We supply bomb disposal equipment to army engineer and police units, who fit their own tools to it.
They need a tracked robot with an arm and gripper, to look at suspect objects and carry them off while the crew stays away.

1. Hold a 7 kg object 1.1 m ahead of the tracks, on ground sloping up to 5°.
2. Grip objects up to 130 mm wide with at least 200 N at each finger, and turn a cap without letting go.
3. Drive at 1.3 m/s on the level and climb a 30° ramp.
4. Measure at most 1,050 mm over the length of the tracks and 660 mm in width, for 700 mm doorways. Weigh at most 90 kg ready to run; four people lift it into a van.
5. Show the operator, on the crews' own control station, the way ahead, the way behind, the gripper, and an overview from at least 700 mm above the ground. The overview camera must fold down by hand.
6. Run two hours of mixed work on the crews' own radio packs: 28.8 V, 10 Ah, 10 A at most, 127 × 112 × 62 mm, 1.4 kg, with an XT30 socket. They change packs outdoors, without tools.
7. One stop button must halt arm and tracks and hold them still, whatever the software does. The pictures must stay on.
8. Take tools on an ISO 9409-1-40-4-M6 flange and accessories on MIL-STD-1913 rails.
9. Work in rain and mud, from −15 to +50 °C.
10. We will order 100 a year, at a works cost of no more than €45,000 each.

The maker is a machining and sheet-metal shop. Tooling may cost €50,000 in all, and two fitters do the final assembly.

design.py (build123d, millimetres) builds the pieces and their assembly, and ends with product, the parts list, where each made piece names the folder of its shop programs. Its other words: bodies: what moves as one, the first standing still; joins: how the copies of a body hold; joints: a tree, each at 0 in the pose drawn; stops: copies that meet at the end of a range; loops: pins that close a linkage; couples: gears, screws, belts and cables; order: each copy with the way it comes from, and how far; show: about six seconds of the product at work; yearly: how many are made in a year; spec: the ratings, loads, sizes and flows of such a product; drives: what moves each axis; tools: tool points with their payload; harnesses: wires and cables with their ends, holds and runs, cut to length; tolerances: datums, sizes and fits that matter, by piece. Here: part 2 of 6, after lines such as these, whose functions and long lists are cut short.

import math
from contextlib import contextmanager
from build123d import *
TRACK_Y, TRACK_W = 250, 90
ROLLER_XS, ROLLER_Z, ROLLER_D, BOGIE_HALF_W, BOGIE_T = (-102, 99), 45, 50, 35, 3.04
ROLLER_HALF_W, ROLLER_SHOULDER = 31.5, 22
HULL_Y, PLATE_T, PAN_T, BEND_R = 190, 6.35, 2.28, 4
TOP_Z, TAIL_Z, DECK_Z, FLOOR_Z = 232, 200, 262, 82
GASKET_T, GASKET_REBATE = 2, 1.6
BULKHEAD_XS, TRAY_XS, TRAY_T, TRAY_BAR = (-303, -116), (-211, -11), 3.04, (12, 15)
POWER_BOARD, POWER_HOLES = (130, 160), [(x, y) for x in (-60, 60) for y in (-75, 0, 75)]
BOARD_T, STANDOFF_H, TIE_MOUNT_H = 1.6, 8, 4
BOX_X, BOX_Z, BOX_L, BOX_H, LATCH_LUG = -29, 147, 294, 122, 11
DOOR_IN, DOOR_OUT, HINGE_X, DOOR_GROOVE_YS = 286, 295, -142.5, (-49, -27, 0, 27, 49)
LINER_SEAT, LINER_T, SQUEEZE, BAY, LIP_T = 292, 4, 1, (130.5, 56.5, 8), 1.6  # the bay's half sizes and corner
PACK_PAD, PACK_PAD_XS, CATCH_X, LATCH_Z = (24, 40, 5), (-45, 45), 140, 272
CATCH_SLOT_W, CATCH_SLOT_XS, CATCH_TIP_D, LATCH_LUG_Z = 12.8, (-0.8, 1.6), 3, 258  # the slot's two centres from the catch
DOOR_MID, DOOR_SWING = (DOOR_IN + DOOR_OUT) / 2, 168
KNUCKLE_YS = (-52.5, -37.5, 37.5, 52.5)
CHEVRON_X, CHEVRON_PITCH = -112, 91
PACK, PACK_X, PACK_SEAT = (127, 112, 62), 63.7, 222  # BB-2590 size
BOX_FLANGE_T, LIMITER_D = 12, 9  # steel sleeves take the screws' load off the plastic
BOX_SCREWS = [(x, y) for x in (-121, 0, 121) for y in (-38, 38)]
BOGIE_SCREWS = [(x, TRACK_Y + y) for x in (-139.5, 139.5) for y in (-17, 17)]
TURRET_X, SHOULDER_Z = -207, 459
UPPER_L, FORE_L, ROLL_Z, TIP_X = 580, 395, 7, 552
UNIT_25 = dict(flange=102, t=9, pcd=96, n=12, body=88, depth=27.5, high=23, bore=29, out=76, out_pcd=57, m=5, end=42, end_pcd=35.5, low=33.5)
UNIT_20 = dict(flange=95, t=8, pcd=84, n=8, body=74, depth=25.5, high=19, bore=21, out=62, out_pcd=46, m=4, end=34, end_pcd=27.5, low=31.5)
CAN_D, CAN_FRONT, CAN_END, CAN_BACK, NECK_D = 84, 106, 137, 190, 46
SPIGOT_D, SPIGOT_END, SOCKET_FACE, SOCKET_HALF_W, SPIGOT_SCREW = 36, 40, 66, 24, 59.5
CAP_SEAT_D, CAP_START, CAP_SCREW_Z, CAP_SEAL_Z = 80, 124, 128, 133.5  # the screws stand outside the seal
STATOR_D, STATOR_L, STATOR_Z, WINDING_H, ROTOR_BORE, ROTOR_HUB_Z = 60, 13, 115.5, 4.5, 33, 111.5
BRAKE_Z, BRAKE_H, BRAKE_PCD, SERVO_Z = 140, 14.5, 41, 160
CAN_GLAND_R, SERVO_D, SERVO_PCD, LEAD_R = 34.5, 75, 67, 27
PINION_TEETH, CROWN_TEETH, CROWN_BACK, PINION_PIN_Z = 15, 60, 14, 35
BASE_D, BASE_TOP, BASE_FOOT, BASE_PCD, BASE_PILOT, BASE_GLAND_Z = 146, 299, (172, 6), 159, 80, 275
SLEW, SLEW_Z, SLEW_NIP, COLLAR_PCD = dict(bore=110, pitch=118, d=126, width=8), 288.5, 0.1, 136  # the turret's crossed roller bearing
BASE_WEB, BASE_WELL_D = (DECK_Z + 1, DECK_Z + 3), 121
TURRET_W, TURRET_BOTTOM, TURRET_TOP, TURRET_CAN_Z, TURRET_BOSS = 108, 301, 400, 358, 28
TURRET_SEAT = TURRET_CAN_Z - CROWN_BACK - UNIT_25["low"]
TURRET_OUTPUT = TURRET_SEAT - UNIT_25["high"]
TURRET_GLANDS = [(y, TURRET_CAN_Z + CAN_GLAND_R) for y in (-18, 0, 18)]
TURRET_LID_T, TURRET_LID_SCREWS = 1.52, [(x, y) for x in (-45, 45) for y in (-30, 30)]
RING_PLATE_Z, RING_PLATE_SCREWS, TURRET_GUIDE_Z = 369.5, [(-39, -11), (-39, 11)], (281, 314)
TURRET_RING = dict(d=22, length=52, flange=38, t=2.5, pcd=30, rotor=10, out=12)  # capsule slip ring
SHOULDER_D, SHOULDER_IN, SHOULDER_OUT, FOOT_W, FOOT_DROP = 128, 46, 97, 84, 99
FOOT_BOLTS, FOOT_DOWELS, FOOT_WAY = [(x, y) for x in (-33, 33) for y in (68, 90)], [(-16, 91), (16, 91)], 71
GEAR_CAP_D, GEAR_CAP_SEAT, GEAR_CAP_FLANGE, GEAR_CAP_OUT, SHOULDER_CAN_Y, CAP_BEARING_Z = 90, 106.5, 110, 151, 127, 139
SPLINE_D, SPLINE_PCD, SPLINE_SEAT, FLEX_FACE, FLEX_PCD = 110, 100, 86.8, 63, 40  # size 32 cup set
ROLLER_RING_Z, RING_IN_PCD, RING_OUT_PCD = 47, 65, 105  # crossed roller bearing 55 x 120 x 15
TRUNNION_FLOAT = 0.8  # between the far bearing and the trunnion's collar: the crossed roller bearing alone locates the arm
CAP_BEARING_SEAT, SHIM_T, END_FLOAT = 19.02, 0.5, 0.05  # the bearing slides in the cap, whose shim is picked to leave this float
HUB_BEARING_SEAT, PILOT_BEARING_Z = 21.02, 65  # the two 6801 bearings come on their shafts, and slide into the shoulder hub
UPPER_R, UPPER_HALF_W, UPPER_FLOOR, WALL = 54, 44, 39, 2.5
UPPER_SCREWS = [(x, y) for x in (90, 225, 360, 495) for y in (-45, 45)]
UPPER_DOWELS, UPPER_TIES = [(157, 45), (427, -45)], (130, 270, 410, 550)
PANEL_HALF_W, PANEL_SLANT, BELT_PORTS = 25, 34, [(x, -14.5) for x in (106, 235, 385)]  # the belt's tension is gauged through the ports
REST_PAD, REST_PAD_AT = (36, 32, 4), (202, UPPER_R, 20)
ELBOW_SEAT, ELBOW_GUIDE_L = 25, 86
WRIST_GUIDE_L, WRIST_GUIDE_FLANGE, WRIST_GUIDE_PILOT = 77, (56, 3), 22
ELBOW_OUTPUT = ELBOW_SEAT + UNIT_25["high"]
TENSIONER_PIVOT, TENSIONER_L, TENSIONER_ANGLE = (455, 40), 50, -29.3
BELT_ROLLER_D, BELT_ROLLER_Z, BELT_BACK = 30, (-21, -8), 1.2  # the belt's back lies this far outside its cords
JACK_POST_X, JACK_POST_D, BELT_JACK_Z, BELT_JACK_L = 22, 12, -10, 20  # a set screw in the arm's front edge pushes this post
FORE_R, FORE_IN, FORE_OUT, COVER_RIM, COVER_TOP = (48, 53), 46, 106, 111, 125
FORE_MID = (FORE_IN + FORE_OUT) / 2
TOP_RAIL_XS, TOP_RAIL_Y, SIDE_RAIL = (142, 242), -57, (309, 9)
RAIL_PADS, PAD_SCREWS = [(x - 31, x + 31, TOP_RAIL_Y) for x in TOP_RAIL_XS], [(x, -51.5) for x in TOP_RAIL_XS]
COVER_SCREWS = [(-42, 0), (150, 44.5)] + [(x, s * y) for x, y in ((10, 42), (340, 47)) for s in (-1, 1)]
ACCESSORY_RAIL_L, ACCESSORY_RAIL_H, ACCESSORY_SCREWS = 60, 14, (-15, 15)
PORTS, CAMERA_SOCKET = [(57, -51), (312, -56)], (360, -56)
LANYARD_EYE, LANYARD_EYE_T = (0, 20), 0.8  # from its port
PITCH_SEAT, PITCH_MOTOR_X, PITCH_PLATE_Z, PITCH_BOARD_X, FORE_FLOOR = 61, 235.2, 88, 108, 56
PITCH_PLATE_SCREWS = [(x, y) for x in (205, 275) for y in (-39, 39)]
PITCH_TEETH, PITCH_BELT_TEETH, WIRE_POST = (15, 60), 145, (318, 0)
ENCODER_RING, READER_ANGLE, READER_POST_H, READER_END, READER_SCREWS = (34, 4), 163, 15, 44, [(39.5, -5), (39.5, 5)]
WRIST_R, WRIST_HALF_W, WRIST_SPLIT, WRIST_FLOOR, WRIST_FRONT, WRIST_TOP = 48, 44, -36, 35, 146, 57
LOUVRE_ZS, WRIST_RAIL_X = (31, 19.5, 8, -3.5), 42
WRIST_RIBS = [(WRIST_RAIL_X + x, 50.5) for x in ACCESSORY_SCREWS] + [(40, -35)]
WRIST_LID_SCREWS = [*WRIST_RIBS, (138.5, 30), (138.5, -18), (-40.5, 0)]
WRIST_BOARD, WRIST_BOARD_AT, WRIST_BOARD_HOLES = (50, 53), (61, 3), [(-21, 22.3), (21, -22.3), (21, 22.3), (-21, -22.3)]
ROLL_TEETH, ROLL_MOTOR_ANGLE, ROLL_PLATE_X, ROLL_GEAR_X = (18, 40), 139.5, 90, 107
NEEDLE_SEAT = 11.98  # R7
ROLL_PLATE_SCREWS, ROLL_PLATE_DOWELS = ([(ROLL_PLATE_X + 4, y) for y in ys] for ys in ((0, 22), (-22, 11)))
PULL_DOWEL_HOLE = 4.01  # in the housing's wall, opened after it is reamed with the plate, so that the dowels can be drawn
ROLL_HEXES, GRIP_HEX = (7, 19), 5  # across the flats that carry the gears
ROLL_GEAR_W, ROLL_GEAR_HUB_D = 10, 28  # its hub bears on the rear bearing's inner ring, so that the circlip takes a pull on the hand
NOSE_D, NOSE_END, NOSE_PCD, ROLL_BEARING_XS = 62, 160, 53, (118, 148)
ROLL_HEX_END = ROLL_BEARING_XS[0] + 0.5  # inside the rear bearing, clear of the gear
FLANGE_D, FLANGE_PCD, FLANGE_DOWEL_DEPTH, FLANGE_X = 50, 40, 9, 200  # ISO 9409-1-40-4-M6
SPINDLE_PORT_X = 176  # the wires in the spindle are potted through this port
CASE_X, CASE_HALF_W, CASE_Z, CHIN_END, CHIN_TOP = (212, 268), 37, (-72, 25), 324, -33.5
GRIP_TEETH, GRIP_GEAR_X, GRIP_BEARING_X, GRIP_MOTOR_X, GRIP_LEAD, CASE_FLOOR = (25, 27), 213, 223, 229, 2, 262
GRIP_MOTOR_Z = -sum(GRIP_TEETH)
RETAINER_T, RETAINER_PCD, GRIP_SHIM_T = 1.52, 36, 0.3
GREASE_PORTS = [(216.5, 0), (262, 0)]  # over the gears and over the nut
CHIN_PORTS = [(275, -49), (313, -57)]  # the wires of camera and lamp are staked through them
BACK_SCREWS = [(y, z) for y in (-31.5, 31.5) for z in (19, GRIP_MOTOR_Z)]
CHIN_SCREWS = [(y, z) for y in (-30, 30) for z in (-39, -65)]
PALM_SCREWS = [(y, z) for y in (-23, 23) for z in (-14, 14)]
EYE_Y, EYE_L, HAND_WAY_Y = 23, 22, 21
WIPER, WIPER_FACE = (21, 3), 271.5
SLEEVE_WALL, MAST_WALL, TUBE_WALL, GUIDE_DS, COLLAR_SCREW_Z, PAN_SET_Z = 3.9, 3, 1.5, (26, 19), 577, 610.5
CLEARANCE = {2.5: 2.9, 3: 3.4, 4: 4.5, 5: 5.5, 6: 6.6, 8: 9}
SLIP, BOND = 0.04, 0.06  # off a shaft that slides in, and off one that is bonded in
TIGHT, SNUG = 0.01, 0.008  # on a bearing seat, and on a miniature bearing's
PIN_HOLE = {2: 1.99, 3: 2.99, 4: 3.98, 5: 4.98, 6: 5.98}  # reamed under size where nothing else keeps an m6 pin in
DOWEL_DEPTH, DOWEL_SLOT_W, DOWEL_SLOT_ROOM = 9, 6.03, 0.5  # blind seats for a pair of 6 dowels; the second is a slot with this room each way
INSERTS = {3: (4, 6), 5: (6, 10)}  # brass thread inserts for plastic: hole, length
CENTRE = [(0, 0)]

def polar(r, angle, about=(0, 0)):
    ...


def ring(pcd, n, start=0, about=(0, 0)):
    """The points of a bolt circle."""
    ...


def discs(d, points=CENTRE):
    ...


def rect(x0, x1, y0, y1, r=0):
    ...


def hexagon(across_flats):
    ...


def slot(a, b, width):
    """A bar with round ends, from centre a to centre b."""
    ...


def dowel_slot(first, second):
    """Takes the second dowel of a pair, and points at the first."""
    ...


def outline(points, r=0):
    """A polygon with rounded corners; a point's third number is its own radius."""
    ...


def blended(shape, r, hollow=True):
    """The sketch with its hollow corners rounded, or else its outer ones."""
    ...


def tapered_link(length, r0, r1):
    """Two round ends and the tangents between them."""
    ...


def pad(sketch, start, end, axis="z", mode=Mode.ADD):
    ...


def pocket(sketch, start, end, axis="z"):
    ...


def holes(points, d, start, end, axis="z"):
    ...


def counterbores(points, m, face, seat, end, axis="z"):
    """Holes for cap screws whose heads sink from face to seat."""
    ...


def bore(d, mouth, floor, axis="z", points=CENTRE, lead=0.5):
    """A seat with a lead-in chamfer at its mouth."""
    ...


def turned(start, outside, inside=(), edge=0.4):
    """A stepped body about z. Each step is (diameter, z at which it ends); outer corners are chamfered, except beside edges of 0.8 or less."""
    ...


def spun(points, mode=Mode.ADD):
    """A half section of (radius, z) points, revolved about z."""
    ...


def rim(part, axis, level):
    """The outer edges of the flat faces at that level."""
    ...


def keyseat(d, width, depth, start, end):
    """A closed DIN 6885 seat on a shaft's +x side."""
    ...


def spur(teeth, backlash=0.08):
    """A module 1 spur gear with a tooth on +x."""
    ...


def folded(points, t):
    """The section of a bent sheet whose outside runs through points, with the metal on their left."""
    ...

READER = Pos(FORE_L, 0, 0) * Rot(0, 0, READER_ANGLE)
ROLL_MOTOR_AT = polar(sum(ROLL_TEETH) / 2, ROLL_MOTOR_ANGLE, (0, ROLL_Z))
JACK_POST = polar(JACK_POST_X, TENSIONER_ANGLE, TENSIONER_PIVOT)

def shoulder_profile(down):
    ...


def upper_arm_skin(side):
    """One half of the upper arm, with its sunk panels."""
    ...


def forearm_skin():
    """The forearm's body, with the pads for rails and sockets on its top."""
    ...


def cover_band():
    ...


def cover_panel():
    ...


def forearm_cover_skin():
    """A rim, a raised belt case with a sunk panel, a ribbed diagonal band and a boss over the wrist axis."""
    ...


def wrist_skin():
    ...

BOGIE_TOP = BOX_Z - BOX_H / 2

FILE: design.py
BOGIE_SECTION = [(BOGIE_HALF_W, ROLLER_Z - 14), (BOGIE_HALF_W, BOGIE_TOP), (-BOGIE_HALF_W, BOGIE_TOP), (-BOGIE_HALF_W, ROLLER_Z - 14)]


def make_bogie_frame():
    with BuildPart() as bogie:
        front, rear, low = BOX_X - BOX_L / 2, BOX_X + BOX_L / 2, ROLLER_Z - 15
        pad(folded(BOGIE_SECTION, BOGIE_T), front, rear, "x")
        for a, b in ((front - 40, ROLLER_XS[0] - 12), (ROLLER_XS[0] + 12, ROLLER_XS[1] - 12)):
            pocket(outline([(a, low), (a + 24, 64, 8), (b - 24, 64, 8), (b, low)]), -BOGIE_HALF_W, BOGIE_HALF_W, "y")
        holes([(x, ROLLER_Z) for x in ROLLER_XS], CLEARANCE[6], -BOGIE_HALF_W, BOGIE_HALF_W, "y")
        holes([(BOX_X + x, y - TRACK_Y) for x, y in BOGIE_SCREWS], CLEARANCE[5], BOGIE_TOP - BOGIE_T, BOGIE_TOP)
    return bogie.part


def make_road_roller():
    with BuildPart() as roller:
        seat, relief = 27.92, ROLLER_SHOULDER - 2  # for two sealed 6001 bearings
        turned(-ROLLER_HALF_W, [(ROLLER_D, -7), (28, 7), (ROLLER_D, ROLLER_HALF_W)],
               [(seat, -ROLLER_SHOULDER), (23, -relief), (17, relief), (23, ROLLER_SHOULDER), (seat, ROLLER_HALF_W)])
    return roller.part


def make_roller_pin():
    with BuildPart() as pin:
        half = BOGIE_HALF_W - BOGIE_T
        turned(-half, [(12 + TIGHT, -ROLLER_SHOULDER), (15, ROLLER_SHOULDER), (12 + TIGHT, half)])
        for end in (-1, 1):
            holes(CENTRE, 6, end * half, end * (half - 12))
    return pin.part


# ================================================================ battery boxes
def box_outline(inset, r):
    return rect(inset - BOX_L / 2, BOX_L / 2 - inset, inset - BOX_H / 2, BOX_H / 2 - inset, r)


def bay_outline(out, longer=0):
    x, y, r = (size + out for size in BAY)
    return rect(-x - longer, x + longer, -y, y, r)


def make_battery_box():
    """A gasket seals it to the hull, and its lip to the door's liner. The catch enters a slot, which leaves room for its swing and for the acetal's growth."""
    with BuildPart() as box:
        face, end = DOOR_IN - 0.3, BOX_L / 2
        pad(box_outline(0, 3), HULL_Y + GASKET_REBATE, face)
        pad(box_outline(4.5, 3), HULL_Y, face)
        pad(blended(rect(end - 12, end, -50, 50) + outline([(end - 1, -38), (end + LATCH_LUG, -26, 4), (end + LATCH_LUG, 26, 4), (end - 1, 38)]), 10), LATCH_LUG_Z, face)
        pad(bay_outline(LIP_T), face, LINER_SEAT - LINER_T + SQUEEZE)  # lip
        for y in KNUCKLE_YS:
            pad(outline([(HINGE_X - 4, face), (HINGE_X + 4, face), (HINGE_X + 4, DOOR_OUT - 0.5), (HINGE_X - 4, DOOR_OUT - 0.5)]), y - 2.5, y + 2.5, "y")
        holes([(HINGE_X, DOOR_MID)], 4.1, -BOX_H / 2, BOX_H / 2, "y")
        pocket(slot(*[(CATCH_X + x, 0) for x in CATCH_SLOT_XS], CATCH_SLOT_W), face, LATCH_Z - 11)
        holes([(0, LATCH_Z)], 8, CATCH_X, end + LATCH_LUG, "x")
        x, y, r = BAY
        pocket(bay_outline(0), face, DOOR_OUT)
        pocket(rect(-127.5, 127.5, r - y, y - r) + [slot((r - x, s * (y - r)), (x - r, s * (y - r)), 2 * r) for s in (-1, 1)], PACK_SEAT, face)
        for side in (-1, 1):
            pocket(rect(side * 10, side * 112, -54, 54, 10), HULL_Y, PACK_SEAT)
        holes(BOX_SCREWS, 12.5, PACK_SEAT, HULL_Y + BOX_FLANGE_T)
        holes(BOX_SCREWS, LIMITER_D, PACK_SEAT, HULL_Y)
        for side in (-1, 1):
            holes(BOGIE_SCREWS, INSERTS[5][0], side * BOX_H / 2, side * (BOX_H / 2 - 15), "y")
    return box.part


def make_box_gasket():
    """Stretched over the box's spigot, and squeezed against the hull."""
    with BuildPart() as gasket:
        pad(box_outline(0.3, 3) - box_outline(4.6, 3), 0, GASKET_T)
    return gasket.part


def make_battery_door():
    with BuildPart() as door:
        pad(rect(-BOX_L / 2, BOX_L / 2, -BOX_H / 2, BOX_H / 2), DOOR_IN, DOOR_OUT)
        chamfer(door.edges().filter_by(Axis.Y).group_by(Axis.X)[0], 3)
        fillet(door.edges().filter_by(Axis.Z).group_by(Axis.X)[-1], 6)
        pocket(bay_outline(LIP_T + 0.6, 1.1), DOOR_IN, LINER_SEAT)
        for y in DOOR_GROOVE_YS:
            pocket(slot((-126, y), (130, y), 1.8), DOOR_OUT - 0.6, DOOR_OUT)
        for k in range(3):
            x = CHEVRON_X + k * CHEVRON_PITCH
            for side in (-1, 1):
                pocket(outline([(x, 3 * side), (x + 36, 3 * side), (x + 51, 46 * side), (x + 15, 46 * side)], 2.5), DOOR_IN, DOOR_OUT)
        for y in KNUCKLE_YS:
            pocket(slot((HINGE_X - 10, y), (HINGE_X + 4.7, y), 5.4), DOOR_IN, DOOR_OUT)
        for side in (-1, 1):
            holes([(HINGE_X, DOOR_MID)], PIN_HOLE[4], side * BOX_H / 2, side * (BOX_H / 2 - 30), "y")
        holes([(CATCH_X, 0)], 5, DOOR_IN, DOOR_IN + 7.5)
    return door.part


def make_door_liner():
    """Soft closed-cell EPDM sponge, ASTM D1056 2A1 (23 kPa at 25 %). With the pads it pushes back about 25 N at the catch."""
    with BuildPart() as liner:
        pad(bay_outline(LIP_T + 0.4, 1.1), 0, LINER_T)
    return liner.part


def make_pack_pad():  # of the liner's sponge
    with BuildPart() as sponge:
        pad(rect(-PACK_PAD[0] / 2, PACK_PAD[0] / 2, -PACK_PAD[1] / 2, PACK_PAD[1] / 2, 4), 0, PACK_PAD[2])
    return sponge.part


CATCH_THREAD = (DOOR_IN + 1.6, DOOR_IN + 5.4)


def make_door_catch():
    """Its cone centres the door and pushes the latch pin aside, which then drops in behind the head."""
    with BuildPart() as catch:
        head, (neck, tip) = LATCH_Z - 2, CATCH_THREAD
        spun([(0, head - 7), (CATCH_TIP_D / 2, head - 7), (6, head - 0.8), (6, head), (2.8, head), (2.8, head + 5), (6, head + 5), (6, DOOR_IN),
              (1.9, DOOR_IN), (1.9, neck), (2.5, neck), (2.5, tip - 0.5), (2, tip), (0, tip)])
        holes([(0, DOOR_IN - 5)], 3, -7, 7, "y")  # for a tommy bar
    return catch.part


# ================================================================ drive can
def make_can_housing():
    with BuildPart() as can:
        turned(SPIGOT_END, [(SPIGOT_D - SLIP, SOCKET_FACE), (NECK_D, 94), (NECK_D + 4, 101), (NECK_D + 8, CAN_FRONT), (CAN_D - 2, 114), (CAN_D, CAP_START),
                            (CAP_SEAT_D - SLIP, CAP_SEAL_Z - 1), (77.7, CAP_SEAL_Z + 1), (CAP_SEAT_D - SLIP, CAN_END)],
               [(19 - TIGHT, 41.4), (20, 42.5), (19 - TIGHT, 48.5), (15, 110), (STATOR_D - 3, STATOR_Z), (STATOR_D, CAN_END)])
        for axis in "xy":
            for side in (-1, 1):
                holes([(0, SPIGOT_SCREW)], 4, side * 9.5, side * SPIGOT_D / 2, axis)
        for side in (-1, 1):
            holes([(0, CAP_SCREW_Z)], 3, side * 33, side * CAP_SEAT_D / 2, "y")
        holes([(CAN_GLAND_R, 0)], 8, CAN_FRONT, CAN_FRONT + 10)
        holes([(CAN_GLAND_R, 0)], 5.5, CAN_FRONT, CAN_END)
        holes(ring(SERVO_PCD, 3, 60), 3, CAN_END, CAN_END - 8)
    return can.part


def make_can_cap():
    with BuildPart() as cap:
        turned(CAP_START, [(CAN_D, CAN_BACK)], [(CAP_SEAT_D, CAN_BACK - 3), (0, CAN_BACK)], edge=0.6)
        holes([(0, CAP_SCREW_Z)], CLEARANCE[3], -CAN_D / 2, CAN_D / 2, "y")
    return cap.part


def make_motor_shaft():
    with BuildPart() as shaft:
        turned(21.5, [(6 - 0.02, 38.5), (8 + SNUG, 48.5), (11, ROTOR_HUB_Z), (10, 132), (8 + SNUG, 138.5), (8 - SLIP, 154.8)], edge=0.3)
        holes([(0, PINION_PIN_Z)], PIN_HOLE[2], -4, 4, "y")
        pocket(rect(3, 5, -5, 5), BRAKE_Z + 1, 155)  # flat for the brake disc
    return shaft.part


def make_rotor_hub():
    with BuildPart() as hub:
        turned(ROTOR_HUB_Z, [(36, STATOR_Z - 0.5), (ROTOR_BORE - BOND, 130)], [(9.96, 130)])
    return hub.part


def make_end_shield():
    with BuildPart() as shield:
        turned(132, [(26, 134), (STATOR_D - SLIP, CAN_END), (78, BRAKE_Z)], [(19 - TIGHT, 138), (15, BRAKE_Z)])
        holes(ring(SERVO_PCD, 3, 60), CLEARANCE[3], CAN_END, BRAKE_Z)
        holes(ring(BRAKE_PCD, 3, 60), 3, 134, BRAKE_Z)
        holes([(CAN_GLAND_R, 0)], 6.5, CAN_END, BRAKE_Z)
        pocket(slot(polar(LEAD_R, 120), polar(42, 120), 10), 134, BRAKE_Z)
    return shield.part


def make_servo_board():
    with BuildPart() as board:
        pad(discs(SERVO_D) - [slot(polar(CAN_GLAND_R - 1, a), polar(45, a), 10) for a in (0, 120, 240)], 0, BOARD_T)
        holes(ring(SERVO_PCD, 3, 60), 3.2, 0, BOARD_T)
    return board.part


# ================================================================ turret and shoulder
def turret_base_blank():
    with BuildPart() as blank:
        turned(DECK_Z - 4, [(BASE_PILOT - SLIP, DECK_Z), (BASE_FOOT[0], DECK_Z + BASE_FOOT[1]), (BASE_D, SLEW_Z), (UNIT_25["out"] + 4, TURRET_OUTPUT + 2)],
               [(0, 268), (22, 281), (GUIDE_DS[0] + 2 * BOND, TURRET_OUTPUT), (UNIT_25["out"], TURRET_OUTPUT + 2)], edge=0.5)
    return blank.part


def make_turret_base():
    """Its wall carries the turret's bearing. The reducer's pedestal stands on a thin web, which takes the torque and yields to tilt and to height errors."""
    with BuildPart() as base:
        add(turret_base_blank())
        well = discs(BASE_WELL_D) - discs(UNIT_25["out"] + 6)
        pocket(well, BASE_WEB[1], BASE_TOP)
        pocket(well, DECK_Z, BASE_WEB[0])
        holes(ring(BASE_PCD, 8, 22.5), CLEARANCE[6], DECK_Z, DECK_Z + BASE_FOOT[1])
        counterbores(ring(COLLAR_PCD, 12, 15), 4, DECK_Z, DECK_Z + 5.5, SLEW_Z)
        counterbores(ring(UNIT_25["out_pcd"], 8, 22.5), 5, DECK_Z - 4, TURRET_OUTPUT - 8, TURRET_OUTPUT)
        pocket(rect(71, 100, -19, 19, 7), DECK_Z, BASE_TOP)
        holes([(0, BASE_GLAND_Z)], 12, 71, 57, "x")
        holes([(0, BASE_GLAND_Z)], 9.5, 0, 71, "x")
    return base.part


def make_turret_collar():
    """Clamps the bearing's outer ring on the base. It has no spigot, so that it centres on the reducer before its screws are tightened."""
    with BuildPart() as collar:
        turned(SLEW_Z + SLEW_NIP, [(BASE_D, BASE_TOP)], [(SLEW["d"], SLEW_Z + SLEW["width"]), (BASE_WELL_D, BASE_TOP)], edge=0.5)
        holes(ring(COLLAR_PCD, 12, 15), 4, SLEW_Z, BASE_TOP)
    return collar.part


def make_turret_carrier():
    """Centred on the reducer's body, it takes the arm's tilt past the reducer to the bearing: 380 N m adds 1.3 kN to a screw. Its brim sheds the rain."""
    with BuildPart() as carrier:
        top = TURRET_SEAT - UNIT_25["t"]
        turned(SLEW_Z + SLEW_NIP, [(SLEW["bore"] - TIGHT, SLEW_Z + SLEW["width"]), (SLEW["bore"] + 5, BASE_TOP + 0.4), (SLEW["d"] + 2, TURRET_BOTTOM - 0.2), (UNIT_25["flange"], top)],
               [(UNIT_25["body"], top)], edge=0.3)
        holes(ring(UNIT_25["pcd"], UNIT_25["n"]), CLEARANCE[3], SLEW_Z, top)
    return carrier.part


def make_turret_clamp_ring():
    with BuildPart() as clamp:
        pad(discs(SLEW["bore"] + 5) - discs(UNIT_25["body"] - 3), 0, TRAY_T)
        holes(ring(UNIT_25["pcd"], UNIT_25["n"]), CLEARANCE[3], 0, TRAY_T)
    return clamp.part


def ring_plate_outline(play):
    return discs(72 - 2 * play) + rect(play - 45, 0, play - 19, 19 - play, 6)


def make_turret_housing():
    with BuildPart() as housing:
        half = TURRET_W / 2
        body = outline([(-half, -half), (half, -half, 18), (half, half, 18), (-half, half)], 24)
        pad(body, TURRET_BOTTOM, TURRET_TOP)
        pad(rect(-TURRET_BOSS, TURRET_BOSS, TURRET_CAN_Z - SOCKET_HALF_W, TURRET_CAN_Z + SOCKET_HALF_W, 6), half, SOCKET_FACE, "x")
        for side in (-1, 1):
            pocket(rect(-60, 60, side * SHOULDER_IN, side * 60), SHOULDER_Z - FOOT_DROP - 0.5, TURRET_TOP)
            holes([(x, SHOULDER_Z - y) for x, y in FOOT_BOLTS], 8, side * SHOULDER_IN, side * 28, "y")
            holes([(x, SHOULDER_Z - y) for x, y in FOOT_DOWELS], 6, side * SHOULDER_IN, side * 37, "y")
        holes(CENTRE, UNIT_25["flange"] + 1, TURRET_BOTTOM, TURRET_SEAT)
        bore(UNIT_25["body"], TURRET_SEAT, TURRET_SEAT + 29)
        holes(CENTRE, 68, TURRET_SEAT, TURRET_TOP)
        pocket(ring_plate_outline(0), RING_PLATE_Z, TURRET_TOP)
        holes(RING_PLATE_SCREWS, 3, RING_PLATE_Z, RING_PLATE_Z - 8)
        holes(ring(UNIT_25["pcd"], UNIT_25["n"]), 3, TURRET_SEAT, TURRET_SEAT + 12)
        bore(SPIGOT_D, SOCKET_FACE, SPIGOT_END - 1, "x", [(0, TURRET_CAN_Z)])
        holes([(0, TURRET_CAN_Z)], 22, 20, SPIGOT_END, "x")
        holes([(SPIGOT_SCREW, TURRET_CAN_Z)], CLEARANCE[4], -TURRET_BOSS, TURRET_BOSS, "y")
        holes(TURRET_GLANDS, 8, half, half - 10, "x")
        holes(TURRET_GLANDS, 5.5, half, 20, "x")
        holes([(0, SHOULDER_Z - FOOT_WAY)], 16, 20, SHOULDER_IN, "y")
        holes(TURRET_LID_SCREWS, 3, TURRET_TOP, TURRET_TOP - 8)
    return housing.part


def make_turret_lid():
    with BuildPart() as lid:
        pad(rect(-52, 52, -42, 42, 12), 0, TURRET_LID_T)
        holes(TURRET_LID_SCREWS, CLEARANCE[3], 0, TURRET_LID_T)
    return lid.part


def make_slip_ring_plate():
    """Carries the turret's slip ring, and shuts the bevel gears off from the wires."""
    with BuildPart() as plate:
        pad(ring_plate_outline(0.15) - discs(20), 0, TRAY_T)
        holes(RING_PLATE_SCREWS, CLEARANCE[3], 0, TRAY_T)
        holes(ring(TURRET_RING["pcd"], 3, 60), 3, 0, TRAY_T)
    return plate.part


def guide_tube(d, length):
    """Keeps wires off a spinning shaft."""
    with BuildPart() as tube:
        turned(0, [(d, length)], [(d - 2 * TUBE_WALL, length)], edge=0.5)
    return tube.part


def make_turret_guide():
    return guide_tube(GUIDE_DS[0], TURRET_GUIDE_Z[1] - TURRET_GUIDE_Z[0])


def make_elbow_guide():
    return guide_tube(GUIDE_DS[0], ELBOW_GUIDE_L)

def make_wrist_guide():
    """Its flange lies under the output screws and its pilot in the reducer's output, so that the encoder ring's seat runs true within 0.05."""
    with BuildPart() as tube:
        d, t = WRIST_GUIDE_FLANGE
        turned(-t, [(d, 0), (UNIT_20["bore"] - 0.02, WRIST_GUIDE_PILOT), (GUIDE_DS[1] + 1, WRIST_GUIDE_L - ENCODER_RING[1]), (GUIDE_DS[1] - 0.02, WRIST_GUIDE_L)],
               [(GUIDE_DS[1] - 2 * TUBE_WALL, WRIST_GUIDE_L)], edge=0.3)
        holes(ring(UNIT_20["out_pcd"], 8, 22.5), CLEARANCE[4], -t, 0)
    return tube.part


def make_shaft_guard():
    return guide_tube(GUIDE_DS[1], 77)


def cap_screw_points(down):
    return [polar(59.5, -down * angle) for angle in (-30, 30, 90, 150, 210)] + [(0, down * 91)]


def shoulder_housing(down):
    with BuildPart() as housing:
        pad(shoulder_profile(down), SHOULDER_IN, SHOULDER_OUT)
        counterbores([(x, down * y) for x, y in FOOT_BOLTS], 8, SHOULDER_OUT, SHOULDER_IN + 17, SHOULDER_IN)
        dowels = [(x, down * y) for x, y in FOOT_DOWELS]
        holes(dowels, 6, SHOULDER_IN, SHOULDER_IN + DOWEL_DEPTH)
        pocket(dowel_slot(*dowels), SHOULDER_IN, SHOULDER_IN + DOWEL_DEPTH)
        holes(cap_screw_points(down), 4, SHOULDER_OUT, SHOULDER_OUT - 10)
    return housing.part


def make_reducer_housing():
    with BuildPart() as housing:
        add(shoulder_housing(-1))
        bore(120, SHOULDER_IN, ROLLER_RING_Z + 15)
        bore(SPLINE_D, SHOULDER_OUT, SPLINE_SEAT)
        holes(CENTRE, 90, SHOULDER_IN, SHOULDER_OUT)
        holes(ring(RING_OUT_PCD, 8, 22.5), 5, ROLLER_RING_Z + 15, ROLLER_RING_Z + 25)
        holes(ring(SPLINE_PCD, 12), 5, SPLINE_SEAT, SPLINE_SEAT - 11)
    return housing.part


def make_trunnion_housing():
    with BuildPart() as housing:
        add(shoulder_housing(1))
        turned(UPPER_HALF_W - 10, [(60 + TIGHT, SHOULDER_IN + 1)], edge=0.5)
        pad(discs(66), UPPER_HALF_W + TRUNNION_FLOAT, SHOULDER_IN)
        bore(SPLINE_D, SHOULDER_OUT, SHOULDER_OUT - 4)
        holes(CENTRE, 106, SHOULDER_IN + 7, SHOULDER_OUT)
        holes(CENTRE, 53, 0, SHOULDER_OUT)
        pocket(slot((0, 40), (0, FOOT_WAY), 20), SHOULDER_IN + 7, SHOULDER_OUT)  # cable way
        holes([(0, FOOT_WAY)], 16, SHOULDER_IN, SHOULDER_OUT)
    return housing.part


def make_near_gear_cap():
    with BuildPart() as cap:
        socket = rect(0, SOCKET_FACE, -SOCKET_HALF_W, SOCKET_HALF_W, 2)
        pad(blended(shoulder_profile(-1) + socket, 6.5), SHOULDER_OUT, GEAR_CAP_FLANGE)
        pad(blended(discs(GEAR_CAP_D) + socket, 7), GEAR_CAP_FLANGE, GEAR_CAP_OUT)
        chamfer(rim(cap, Axis.Z, GEAR_CAP_OUT), 1.5)
        for side in (-1, 1):
            pocket(Rot(0, 0, 20) * blended(discs(66) & rect(-40, 40, side * 4, side * 40), 4, hollow=False), GEAR_CAP_OUT - 3, GEAR_CAP_OUT)
        bore(SPLINE_D, SHOULDER_OUT, GEAR_CAP_SEAT)
        holes(CENTRE, 68, SHOULDER_OUT, CAP_BEARING_Z)
        bore(CAP_BEARING_SEAT, CAP_BEARING_Z, CAP_BEARING_Z + 5 + SHIM_T + END_FLOAT)
        bore(SPIGOT_D, SOCKET_FACE, SPIGOT_END - 1, "x", [(0, SHOULDER_CAN_Y)])
        holes([(0, SHOULDER_CAN_Y)], 22, 20, SPIGOT_END, "x")
        holes([(SPIGOT_SCREW, SHOULDER_CAN_Y)], CLEARANCE[4], -SOCKET_HALF_W, SOCKET_HALF_W, "y")
        holes(cap_screw_points(-1), CLEARANCE[4], SHOULDER_OUT, GEAR_CAP_FLANGE)
    return cap.part


def make_far_gear_cap():
    with BuildPart() as cap:
        add(make_near_gear_cap())
        mirror(about=Plane.XZ, mode=Mode.REPLACE)
    return cap.part


HUB_DOWELS = ring(RING_IN_PCD, 4, 22.5)  # they take the shoulder's torque: 380 N m is 103 MPa in shear


def make_shoulder_hub():
    with BuildPart() as hub:
        turned(UPPER_HALF_W - 2, [(78 - SLIP, ROLLER_RING_Z), (55 - SLIP, FLEX_FACE), (26 - SLIP, 70)],
               [(HUB_BEARING_SEAT, ROLLER_RING_Z), (18, PILOT_BEARING_Z), (HUB_BEARING_SEAT, 70)])
        holes(ring(RING_IN_PCD, 8), CLEARANCE[5], UPPER_HALF_W - 2, ROLLER_RING_Z)
        holes(HUB_DOWELS, PIN_HOLE[6], UPPER_HALF_W - 2, ROLLER_RING_Z)
        holes(ring(FLEX_PCD, 8), 8, FLEX_FACE, FLEX_FACE - 16)
    return hub.part


def make_shoulder_shaft():
    with BuildPart() as shaft:
        turned(PILOT_BEARING_Z, [(12 + TIGHT, 70), (14 - 0.02, SPLINE_SEAT - 1.1), (13.4, SPLINE_SEAT), (14 - 0.02, 107), (18, SHOULDER_CAN_Y - CROWN_BACK),
                    (12 - 0.02, CAP_BEARING_Z), (10 + TIGHT, CAP_BEARING_Z + 5)], edge=0.3)
        keyseat(14, 5, 3, 89, 105)
        holes([(0, SHOULDER_CAN_Y)], PIN_HOLE[3], -7, 7, "y")
    return shaft.part


def make_cross_shaft():
    with BuildPart() as shaft:
        turned(-ROLLER_RING_Z, [(12 + TIGHT, 5 - ROLLER_RING_Z), (14, SHOULDER_CAN_Y - CROWN_BACK), (12 - 0.02, CAP_BEARING_Z),
                                (10 + TIGHT, CAP_BEARING_Z + 5)], edge=0.3)
        holes([(0, 3.5), (0, SHOULDER_CAN_Y)], PIN_HOLE[3], -8, 8, "y")
    return shaft.part


def make_partition():
    with BuildPart() as disc:
        turned(SHOULDER_OUT - 4, [(SPLINE_D - 0.16, GEAR_CAP_SEAT)], [(GUIDE_DS[1] + 2 * BOND, SHOULDER_OUT + 3), (SPLINE_D - 6, GEAR_CAP_SEAT)])
    return disc.part


# ================================================================ upper arm
def milled(room, r):
    """What a cutter of that radius reaches of a room."""
    return Sketch([Face(room.face().outer_wire().offset_2d(-r).offset_2d(r))])


def with_bosses(room, bosses, width, r):
    """The room inside a shell, less bosses of (centre, a point in the wall)."""
    return milled(room - [slot(at, wall, width) for at, wall in bosses], r)


def upper_arm_half(side, floor, deep_to, extra=()):
    with BuildPart() as half:
        add(upper_arm_skin(side))
        room = slot((0, 0), (UPPER_L, 0), UNIT_25["flange"] + 0.4)
        bosses = [((x, y), (x, 2 * y)) for x, y in [*UPPER_SCREWS, *UPPER_DOWELS, *extra]]
        pocket(with_bosses(room, bosses, 13, 7), 0, side * floor)
        pocket(with_bosses(room & rect(48, deep_to, -UPPER_R, UPPER_R), bosses, 13, 7), 0, side * UPPER_FLOOR)
        holes(UPPER_DOWELS, 6, 0, side * DOWEL_DEPTH)
    return half.part


def make_upper_arm_near_half():
    with BuildPart() as half:
        floor = ELBOW_SEAT + UNIT_25["t"]
        add(upper_arm_half(1, floor, UPPER_L - 56, [TENSIONER_PIVOT]))
        holes(UPPER_SCREWS, 4, 0, 11)
        holes([TENSIONER_PIVOT], 5, 0, 13)
        bore(78, UPPER_HALF_W, UPPER_HALF_W - 2)
        holes(CENTRE, 44, floor, UPPER_HALF_W)
        holes(ring(RING_IN_PCD, 8), CLEARANCE[5], floor, UPPER_HALF_W)
        holes(HUB_DOWELS, 6, floor, UPPER_HALF_W)
        bore(UNIT_25["body"], floor, UPPER_HALF_W, points=[(UPPER_L, 0)])
        holes(ring(UNIT_25["pcd"], UNIT_25["n"], 0, (UPPER_L, 0)), 3, floor, floor + 7.5)
    return half.part


def make_upper_arm_far_half():
    with BuildPart() as half:
        add(upper_arm_half(-1, UPPER_HALF_W - 12, UPPER_L + UPPER_R, [(JACK_POST[0], UPPER_R - 6)]))
        counterbores(UPPER_SCREWS, 4, -UPPER_HALF_W, -12, 0)
        pocket(dowel_slot(*UPPER_DOWELS), 0, -DOWEL_DEPTH)
        bore(78 - TIGHT, -UPPER_HALF_W, 10 - UPPER_HALF_W)
        holes(CENTRE, 73, -UPPER_HALF_W, 0)
        holes(BELT_PORTS, 4, UPPER_R, UPPER_R - 8, "y")
        holes([(JACK_POST[0], BELT_JACK_Z)], 5, UPPER_R, UPPER_R - 14, "y")
        holes([TENSIONER_PIVOT], 12, -UPPER_HALF_W, -UPPER_FLOOR)  # a key reaches the tensioner's clamp screw through this port
    return half.part


def make_rest_pad():
    with BuildPart() as rubber:
        pad(rect(-REST_PAD[0] / 2, REST_PAD[0] / 2, -REST_PAD[1] / 2, REST_PAD[1] / 2, 4), 0, REST_PAD[2])
    return rubber.part


def make_tensioner_arm():
    """It is set and locked from outside, on the finished arm, with the cross shaft in both its bearings."""
    with BuildPart() as arm:
        stud, end = [(TENSIONER_L, 0)], BELT_ROLLER_Z[0] + 0.2
        pad(slot((0, 0), (TENSIONER_L, 0), 14), -6, 0)
        pad(discs(JACK_POST_D, [(JACK_POST_X, 0)]), BELT_JACK_Z - 4, -6)
        pad(discs(11, stud), BELT_ROLLER_Z[0] + 12, -6)
        pad(discs(8 - 0.02, stud), end, -6)
        chamfer(rim(arm, Axis.Z, end), 0.5)
        holes(stud, 5, end, end + 12)
        holes(CENTRE, CLEARANCE[5], -6, 0)
    return arm.part


def make_belt_roller():
    """Runs on the belt's back, on two bearings side by side."""
    with BuildPart() as roller:
        start, end = BELT_ROLLER_Z
        turned(start, [(BELT_ROLLER_D, end)], [(19 - TIGHT, start + 12), (17, end)])
    return roller.part


# ================================================================ forearm
def cover_bosses():
    return [((x, y), (x - 20 * (y == 0), 2 * y)) for x, y in COVER_SCREWS]


def make_forearm():
    with BuildPart() as arm:
        add(forearm_skin())
        room = tapered_link(FORE_L, FORE_R[0] - WALL, FORE_R[1] - WALL)
        ledges = cover_bosses() + [((x, y), (x, 2 * y)) for x, y in PITCH_PLATE_SCREWS]
        floor, board_screws = PITCH_SEAT - UNIT_20["t"], ring(SERVO_PCD, 3, 0, (PITCH_BOARD_X, 0))
        pocket(with_bosses(room, cover_bosses(), 8, 6.5), PITCH_PLATE_Z, FORE_OUT)
        pocket(with_bosses(room, ledges, 8, 6.5), FORE_FLOOR, FORE_OUT)
        pocket(with_bosses(room & rect(42, 2 * FORE_L, -60, 60), ledges, 8, 6.5), floor, FORE_FLOOR)
        pocket(with_bosses(room & rect(42, 336, -60, 60), ledges, 8, 6.5) - discs(8, board_screws), FORE_IN + WALL, floor)
        pad(discs(8, board_screws), floor, FORE_FLOOR)
        holes(COVER_SCREWS + PAD_SCREWS, 3, FORE_OUT, FORE_OUT - 9)
        holes(PITCH_PLATE_SCREWS, 4, PITCH_PLATE_Z, PITCH_PLATE_Z - 10)
        holes(board_screws, 3, FORE_FLOOR, FORE_FLOOR - 8)
        bore(UNIT_25["out"], FORE_IN, ELBOW_OUTPUT)
        holes(CENTRE, GUIDE_DS[0] + 2 * BOND, FORE_FLOOR, FORE_IN)
        holes(ring(UNIT_25["out_pcd"], 8, 22.5), CLEARANCE[5], FORE_IN, FORE_FLOOR)
        bore(UNIT_20["body"], floor, FORE_IN, points=[(FORE_L, 0)])
        holes(ring(UNIT_20["pcd"], UNIT_20["n"], 0, (FORE_L, 0)), 3, FORE_IN, floor)
        holes([(x + dx, FORE_MID) for x in TOP_RAIL_XS for dx in ACCESSORY_SCREWS], 4, TOP_RAIL_Y, TOP_RAIL_Y + 6.5, "y")
        for x, y in [*PORTS, CAMERA_SOCKET]:
            holes([(x, FORE_MID + 18 * (x == CAMERA_SOCKET[0]))], 12, y, -40, "y")
        for x, y in PORTS:
            holes([(x + LANYARD_EYE[0], FORE_MID + LANYARD_EYE[1])], 3, y, -40, "y")
    return arm.part


def make_forearm_cover():
    """A shell 2 to 3 thick that follows its outside."""
    with BuildPart() as cover:
        add(forearm_cover_skin())
        rail_screws = [(SIDE_RAIL[0] + dx, SIDE_RAIL[1]) for dx in ACCESSORY_SCREWS]
        case = milled(slot((7, 2), (FORE_L, 2), 62) + Face(cover_band().wire().offset_2d(-3)), 5)
        pocket(with_bosses(tapered_link(FORE_L, FORE_R[0] - 4.5, FORE_R[1] - 4.5), cover_bosses(), 10, 5), FORE_OUT, COVER_RIM - 2)
        pocket(case, FORE_OUT, COVER_TOP - 5)
        pocket(case - Face(cover_panel().wire().offset_2d(2)), FORE_OUT, COVER_TOP - WALL)
        pad(discs(10, rail_screws), COVER_TOP - 8, COVER_TOP)
        holes([(FORE_L, 0)], 36, FORE_OUT, COVER_TOP + 3)
        counterbores(COVER_SCREWS + PAD_SCREWS, 3, COVER_RIM, COVER_RIM - 2, FORE_OUT)
        holes(rail_screws, 4, FORE_OUT, COVER_TOP)
    return cover.part


def make_pitch_motor_plate():
    with BuildPart() as plate:
        pad(outline([(194, -45), (286, -45), (286, -10), (364, -2), (364, 22), (286, 22), (286, 45), (194, 45)], 5), 0, TRAY_T)
        for side in (-1, 1):
            pocket(rect(216, 264, side * 22, side * 55, 8), 0, TRAY_T)
        for x, y in PITCH_PLATE_SCREWS:  # slots to tighten the belt
            pocket(slot((x - 2, y), (x + 2, y), CLEARANCE[4]), 0, TRAY_T)
        holes([(PITCH_MOTOR_X, 0)], 16.4, 0, TRAY_T)
        holes(ring(32, 3, 0, (PITCH_MOTOR_X, 0)), CLEARANCE[3], 0, TRAY_T)
        holes([WIRE_POST, *[(READER * Pos(at)).position for at in READER_SCREWS]], 3, 0, TRAY_T)
    return plate.part


RAIL_HALF_SECTION = [(7.8, 0), (7.8, 8.1), (10.6, 10.9), (10.6, 11.4), (8, ACCESSORY_RAIL_H)]  # MIL-STD-1913
RAIL_SECTION = RAIL_HALF_SECTION + [(-y, z) for y, z in RAIL_HALF_SECTION[::-1]]


def make_accessory_rail():
    with BuildPart() as rail:
        pad(outline(RAIL_SECTION), -ACCESSORY_RAIL_L / 2, ACCESSORY_RAIL_L / 2, "x")
        for x in range(-20, 21, 10):
            pocket(rect(x - 2.6, x + 2.6, -12, 12), ACCESSORY_RAIL_H - 3, ACCESSORY_RAIL_H)
        counterbores([(x, 0) for x in ACCESSORY_SCREWS], 4, ACCESSORY_RAIL_H, 5.5, 0)
    return rail.part


# ================================================================ wrist
def wrist_room(start=-WRIST_R, posts=()):
    inside = WRIST_R - WALL
    room = discs(2 * inside) + outline([(-25, 32.5), (-7, WRIST_TOP - 3), (69.5, WRIST_TOP - 3), (79.5, WRIST_R - 4), (135, WRIST_R - 4), (135, -26), polar(inside, -81.5)])
    ribs = [((x, z), (x, 4 * z)) for x, z in [*WRIST_RIBS, *posts]]
    return with_bosses(room & rect(start, WRIST_FRONT, -WRIST_TOP, WRIST_TOP), ribs + [((-40.5, 0), (-60, 0))], 8.5, 8.2)


def make_wrist_housing():
    with BuildPart() as housing:
        add(wrist_skin())
        pocket(rect(-60, 160, -70, 70), -WRIST_HALF_W, WRIST_SPLIT, "y")
        posts = [(WRIST_BOARD_AT[0] + x, WRIST_BOARD_AT[1] + z) for x, z in WRIST_BOARD_HOLES]
        pocket(wrist_room(), WRIST_SPLIT, WRIST_FLOOR, "y")
        pocket(wrist_room(start=45, posts=posts), WRIST_FLOOR, WRIST_HALF_W - 4, "y")
        holes(WRIST_LID_SCREWS, 3, WRIST_SPLIT, WRIST_SPLIT + 8, "y")
        bore(UNIT_20["out"], WRIST_HALF_W, PITCH_SEAT - UNIT_20["high"], "y")
        holes(CENTRE, UNIT_20["bore"] + 1, WRIST_FLOOR, WRIST_HALF_W, "y")
        holes(ring(UNIT_20["out_pcd"], 8, 22.5), CLEARANCE[4], WRIST_FLOOR, WRIST_HALF_W, "y")
        holes(posts, 3, WRIST_FLOOR, WRIST_HALF_W, "y")
        bore(44, WRIST_FRONT, 120, "x", [(0, ROLL_Z)])
        holes(ring(NOSE_PCD, 6, 0, (0, ROLL_Z)), 3, WRIST_FRONT, WRIST_FRONT - 9, "x")
        holes([(WRIST_RAIL_X + x, 0) for x in ACCESSORY_SCREWS], 4, WRIST_TOP, WRIST_TOP - 9)
        holes(ROLL_PLATE_SCREWS, CLEARANCE[4], WRIST_R - 4, WRIST_R)
        holes(ROLL_PLATE_DOWELS, PULL_DOWEL_HOLE, WRIST_R - 4, WRIST_R)
    return housing.part


def make_wrist_lid():
    with BuildPart() as lid:
        add(wrist_skin())
        pocket(rect(-60, 160, -70, 70), WRIST_SPLIT, WRIST_HALF_W, "y")
        pocket(wrist_room(), WRIST_SPLIT - 4, WRIST_SPLIT, "y")
        pocket(discs(70), WALL - WRIST_HALF_W, WRIST_SPLIT, "y")
        counterbores(WRIST_LID_SCREWS, 3, -WRIST_HALF_W, WRIST_SPLIT - 4.5, WRIST_SPLIT, "y")
    return lid.part


def make_roll_motor_plate():
    with BuildPart() as plate:
        back, front = ROLL_PLATE_X, ROLL_PLATE_X + 8
        pad(outline([(-38.5, 8), (-12, -5), (12, -5), (12, 31), (27, 31), (27, WRIST_R - 4), (-38.5, WRIST_R - 4)], 3), back, front, "x")
        bore(12.5, back, front, "x", [(0, ROLL_Z)])
        pad(discs(18, [ROLL_MOTOR_AT]), front, ROLL_GEAR_X - 0.5, "x")  # holds a needle bearing next to the pinion
        bore(16, back, back + 3, "x", [ROLL_MOTOR_AT])
        holes([ROLL_MOTOR_AT], NEEDLE_SEAT, back, ROLL_GEAR_X, "x")
        holes(ring(26, 4, 45, ROLL_MOTOR_AT), CLEARANCE[3], back, front, "x")
        holes(ROLL_PLATE_SCREWS, 4, WRIST_R - 4, WRIST_R - 13)
        holes(ROLL_PLATE_DOWELS, PIN_HOLE[4], WRIST_R - 4, WRIST_R - 11)
        holes([(back + 4, 0)], 3, -5, ROLL_Z)  # the slip ring's set screw
    return plate.part


def make_wrist_board():
    with BuildPart() as board:
        pad(rect(-WRIST_BOARD[0] / 2, WRIST_BOARD[0] / 2, -WRIST_BOARD[1] / 2, WRIST_BOARD[1] / 2, 2), 0, BOARD_T)
        holes(WRIST_BOARD_HOLES, 3.2, 0, BOARD_T)
    return board.part


def make_power_board():
    with BuildPart() as board:
        pad(rect(-POWER_BOARD[0] / 2, POWER_BOARD[0] / 2, -POWER_BOARD[1] / 2, POWER_BOARD[1] / 2, 3), 0, BOARD_T)
        holes(POWER_HOLES, 3.2, 0, BOARD_T)
    return board.part


def make_wrist_nose():
    with BuildPart() as nose:
        rear, front = ROLL_BEARING_XS
        turned(rear, [(44 - SLIP, WRIST_FRONT), (NOSE_D, NOSE_END)], [(37 - TIGHT, rear + 7), (34, front), (37 - TIGHT, NOSE_END)], edge=0.5)
        counterbores(ring(NOSE_PCD, 6, 90), 3, NOSE_END, WRIST_FRONT + 10, WRIST_FRONT)
    return nose.part


def make_roll_spindle():
    with BuildPart() as spindle:
        turned(103, [(18 - SLIP, ROLL_GEAR_X - 1.3), (17, ROLL_GEAR_X), (21.6, ROLL_HEX_END), (25 + TIGHT, ROLL_BEARING_XS[1] + 7),
                     (28, NOSE_END + 1), (FLANGE_D + 2, 182), (FLANGE_D, FLANGE_X)], [(12, 123), (18, NOSE_END + 6), (25, FLANGE_X)])
        holes(CENTRE, 18, 122, NOSE_END)
        pocket(discs(25) - hexagon(ROLL_HEXES[1] - SLIP), ROLL_GEAR_X, ROLL_HEX_END)
        holes([(0, SPINDLE_PORT_X)], 5, 0, FLANGE_D, "y")
        holes(ring(FLANGE_PCD, 4, 45), 6, FLANGE_X, FLANGE_X - 15)
        holes([(FLANGE_PCD / 2, 0)], PIN_HOLE[6], FLANGE_X, FLANGE_X - FLANGE_DOWEL_DEPTH)
    return spindle.part


def spur_gear(teeth, width, d, flats, hub=None):
    """hub is its diameter and the gear's whole length."""
    with BuildPart() as gear:
        pad(spur(teeth), 0, width)
        if hub:
            pad(discs(hub[0]), width, hub[1])
        pocket(hexagon(d) if flats else discs(d), 0, 2 * width)
    return gear.part


ROLL_GEAR = ROLL_TEETH[1], ROLL_GEAR_W, ROLL_HEXES[1], True, (ROLL_GEAR_HUB_D, ROLL_BEARING_XS[0] - ROLL_GEAR_X)  # 33 MPa on the flats at 20 N m
ROLL_PINION = ROLL_TEETH[0], ROLL_GEAR_W, ROLL_HEXES[0], True  # 110 MPa on the flats
GRIP_GEAR, GRIP_IDLER = (GRIP_TEETH[0], 8, GRIP_HEX, True), (GRIP_TEETH[1], 10, 6.03, False)


def make_roll_gear():
    return spur_gear(*ROLL_GEAR)


def make_roll_pinion():
    return spur_gear(*ROLL_PINION)


def make_grip_gear():
    return spur_gear(*GRIP_GEAR)


def make_grip_idler():
    return spur_gear(*GRIP_IDLER)


# ================================================================ gripper
def case_section(top=CASE_Z[1]):
    return rect(-CASE_HALF_W, CASE_HALF_W, CASE_Z[0], top, 4)


def case_room(top=CASE_Z[1]):
    return rect(WALL - CASE_HALF_W, CASE_HALF_W - WALL, CASE_Z[0] + WALL, top - WALL)


def make_gripper_back():
    with BuildPart() as back:
        pad(case_section(), FLANGE_X, CASE_X[0], "x")
        pad(discs(25 - SLIP), FLANGE_X - 3, FLANGE_X, "x")
        chamfer(rim(back, Axis.X, FLANGE_X - 3), 0.5)
        pocket(slot((0, 0), (HAND_WAY_Y, 0), 7), FLANGE_X - 3, CASE_X[0] - 3, "x")  # cable way
        pocket(slot((HAND_WAY_Y - 7, 0), (HAND_WAY_Y, 0), 7), FLANGE_X, CASE_X[0], "x")
        bosses = [((y, z), (2 * y, z)) for y, z in BACK_SCREWS] + [((0, GRIP_MOTOR_Z / 2), (0, 0))]  # the last keeps the idler on its pin
        pocket(with_bosses(case_room(-20), bosses, 11, 5), FLANGE_X + WALL, CASE_X[0], "x")
        holes([(-FLANGE_PCD / 2, 0)], 6, FLANGE_X, CASE_X[0], "x")
        counterbores(ring(FLANGE_PCD, 4, 45), 6, CASE_X[0], FLANGE_X + 5.5, FLANGE_X, "x")
        counterbores(BACK_SCREWS, 3, FLANGE_X, CASE_X[0] - 6, CASE_X[0], "x")
    return back.part


RETAINER_SCREWS = ring(RETAINER_PCD, 3, 90)


def make_bearing_retainer():
    """Holds the grip screw's bearing in its seat when the fingers push outward; it is open toward the idler."""
    with BuildPart() as plate:
        pad(outline(ring(RETAINER_PCD + 14, 3, 90), 3.5) + discs(31) - discs(21) - discs(GRIP_TEETH[1] + 4, [(0, GRIP_MOTOR_Z / 2)]) - rect(-5, 5, -20, 0), 0, RETAINER_T)
        holes(RETAINER_SCREWS, CLEARANCE[3], 0, RETAINER_T)
    return plate.part


def make_gripper_case():
    """A shell, open at the back, with a spine that carries screw, idler and motor."""
    with BuildPart() as case:
        rear, front = CASE_X
        motor, spine_x = (0, GRIP_MOTOR_Z), GRIP_BEARING_X
        bosses = [((y, z), (2 * y, z)) for y, z in BACK_SCREWS]
        pad(case_section(), rear, front, "x")
        pad(discs(WIPER[0] + 4), front, WIPER_FACE, "x")
        pocket(with_bosses(case_room(), bosses, 7.5, 6.5), rear, spine_x, "x")  # gear chamber
        for side in (-1, 1):
            beside = (case_room() & rect(side * 6, side * 50, -100, 50)) - discs(31) - [slot((0, 0), at, 7) for at in RETAINER_SCREWS] - discs(28, [motor])
            pocket(with_bosses(beside, bosses, 7.5, 6.5), rear, CASE_FLOOR, "x")
        pocket(rect(-26, 26, -68, -37, 12), GRIP_MOTOR_X, front, "x")
        bore(26 - TIGHT, spine_x, GRIP_BEARING_X + 12, "x")
        holes(RETAINER_SCREWS, 3, spine_x, spine_x + 10, "x")
        holes(CENTRE, 19, rear, WIPER_FACE, "x")
        bore(WIPER[0], WIPER_FACE, WIPER_FACE - WIPER[1], "x", lead=0.3)
        holes(GREASE_PORTS, 3, 0, CASE_Z[1])
        holes([(0, GRIP_MOTOR_Z / 2)], 6, rear, rear + 21, "x")
        holes([motor], 12, rear, front, "x")
        counterbores(ring(19, 4, 45, motor), 2.5, rear, GRIP_MOTOR_X - 3.5, GRIP_MOTOR_X, "x")
        holes(PALM_SCREWS, CLEARANCE[4], CASE_FLOOR, front, "x")
        holes(CHIN_SCREWS, CLEARANCE[3], CASE_FLOOR, front, "x")
        holes(BACK_SCREWS, 3, rear, rear + 9, "x")
    return case.part


def make_gripper_chin():
    with BuildPart() as chin:
        pad(case_section(CHIN_TOP), CASE_X[1], CHIN_END, "x")
        chamfer(rim(chin, Axis.X, CHIN_END), 2)
        bosses = [((y, z), (2 * y, z + math.copysign(30, z - GRIP_MOTOR_Z))) for y, z in CHIN_SCREWS]
        pocket(with_bosses(case_room(CHIN_TOP), bosses, 7, 6.5), CASE_X[1], CHIN_END - 5, "x")
        holes([(y, GRIP_MOTOR_Z) for y in (-EYE_Y, EYE_Y)], 14, CHIN_END - 5, CHIN_END, "x")
        holes(CHIN_SCREWS, 3, CASE_X[1], CASE_X[1] + 9, "x")
        holes(CHIN_PORTS, 3, -CASE_HALF_W, CASE_HALF_W, "y")
    return chin.part


def make_skid_pad():
    with BuildPart() as skid:
        pad(rect(CASE_X[0] + 4, CASE_X[1] - 1, -32, 32, 4), 0, 4)
    return skid.part
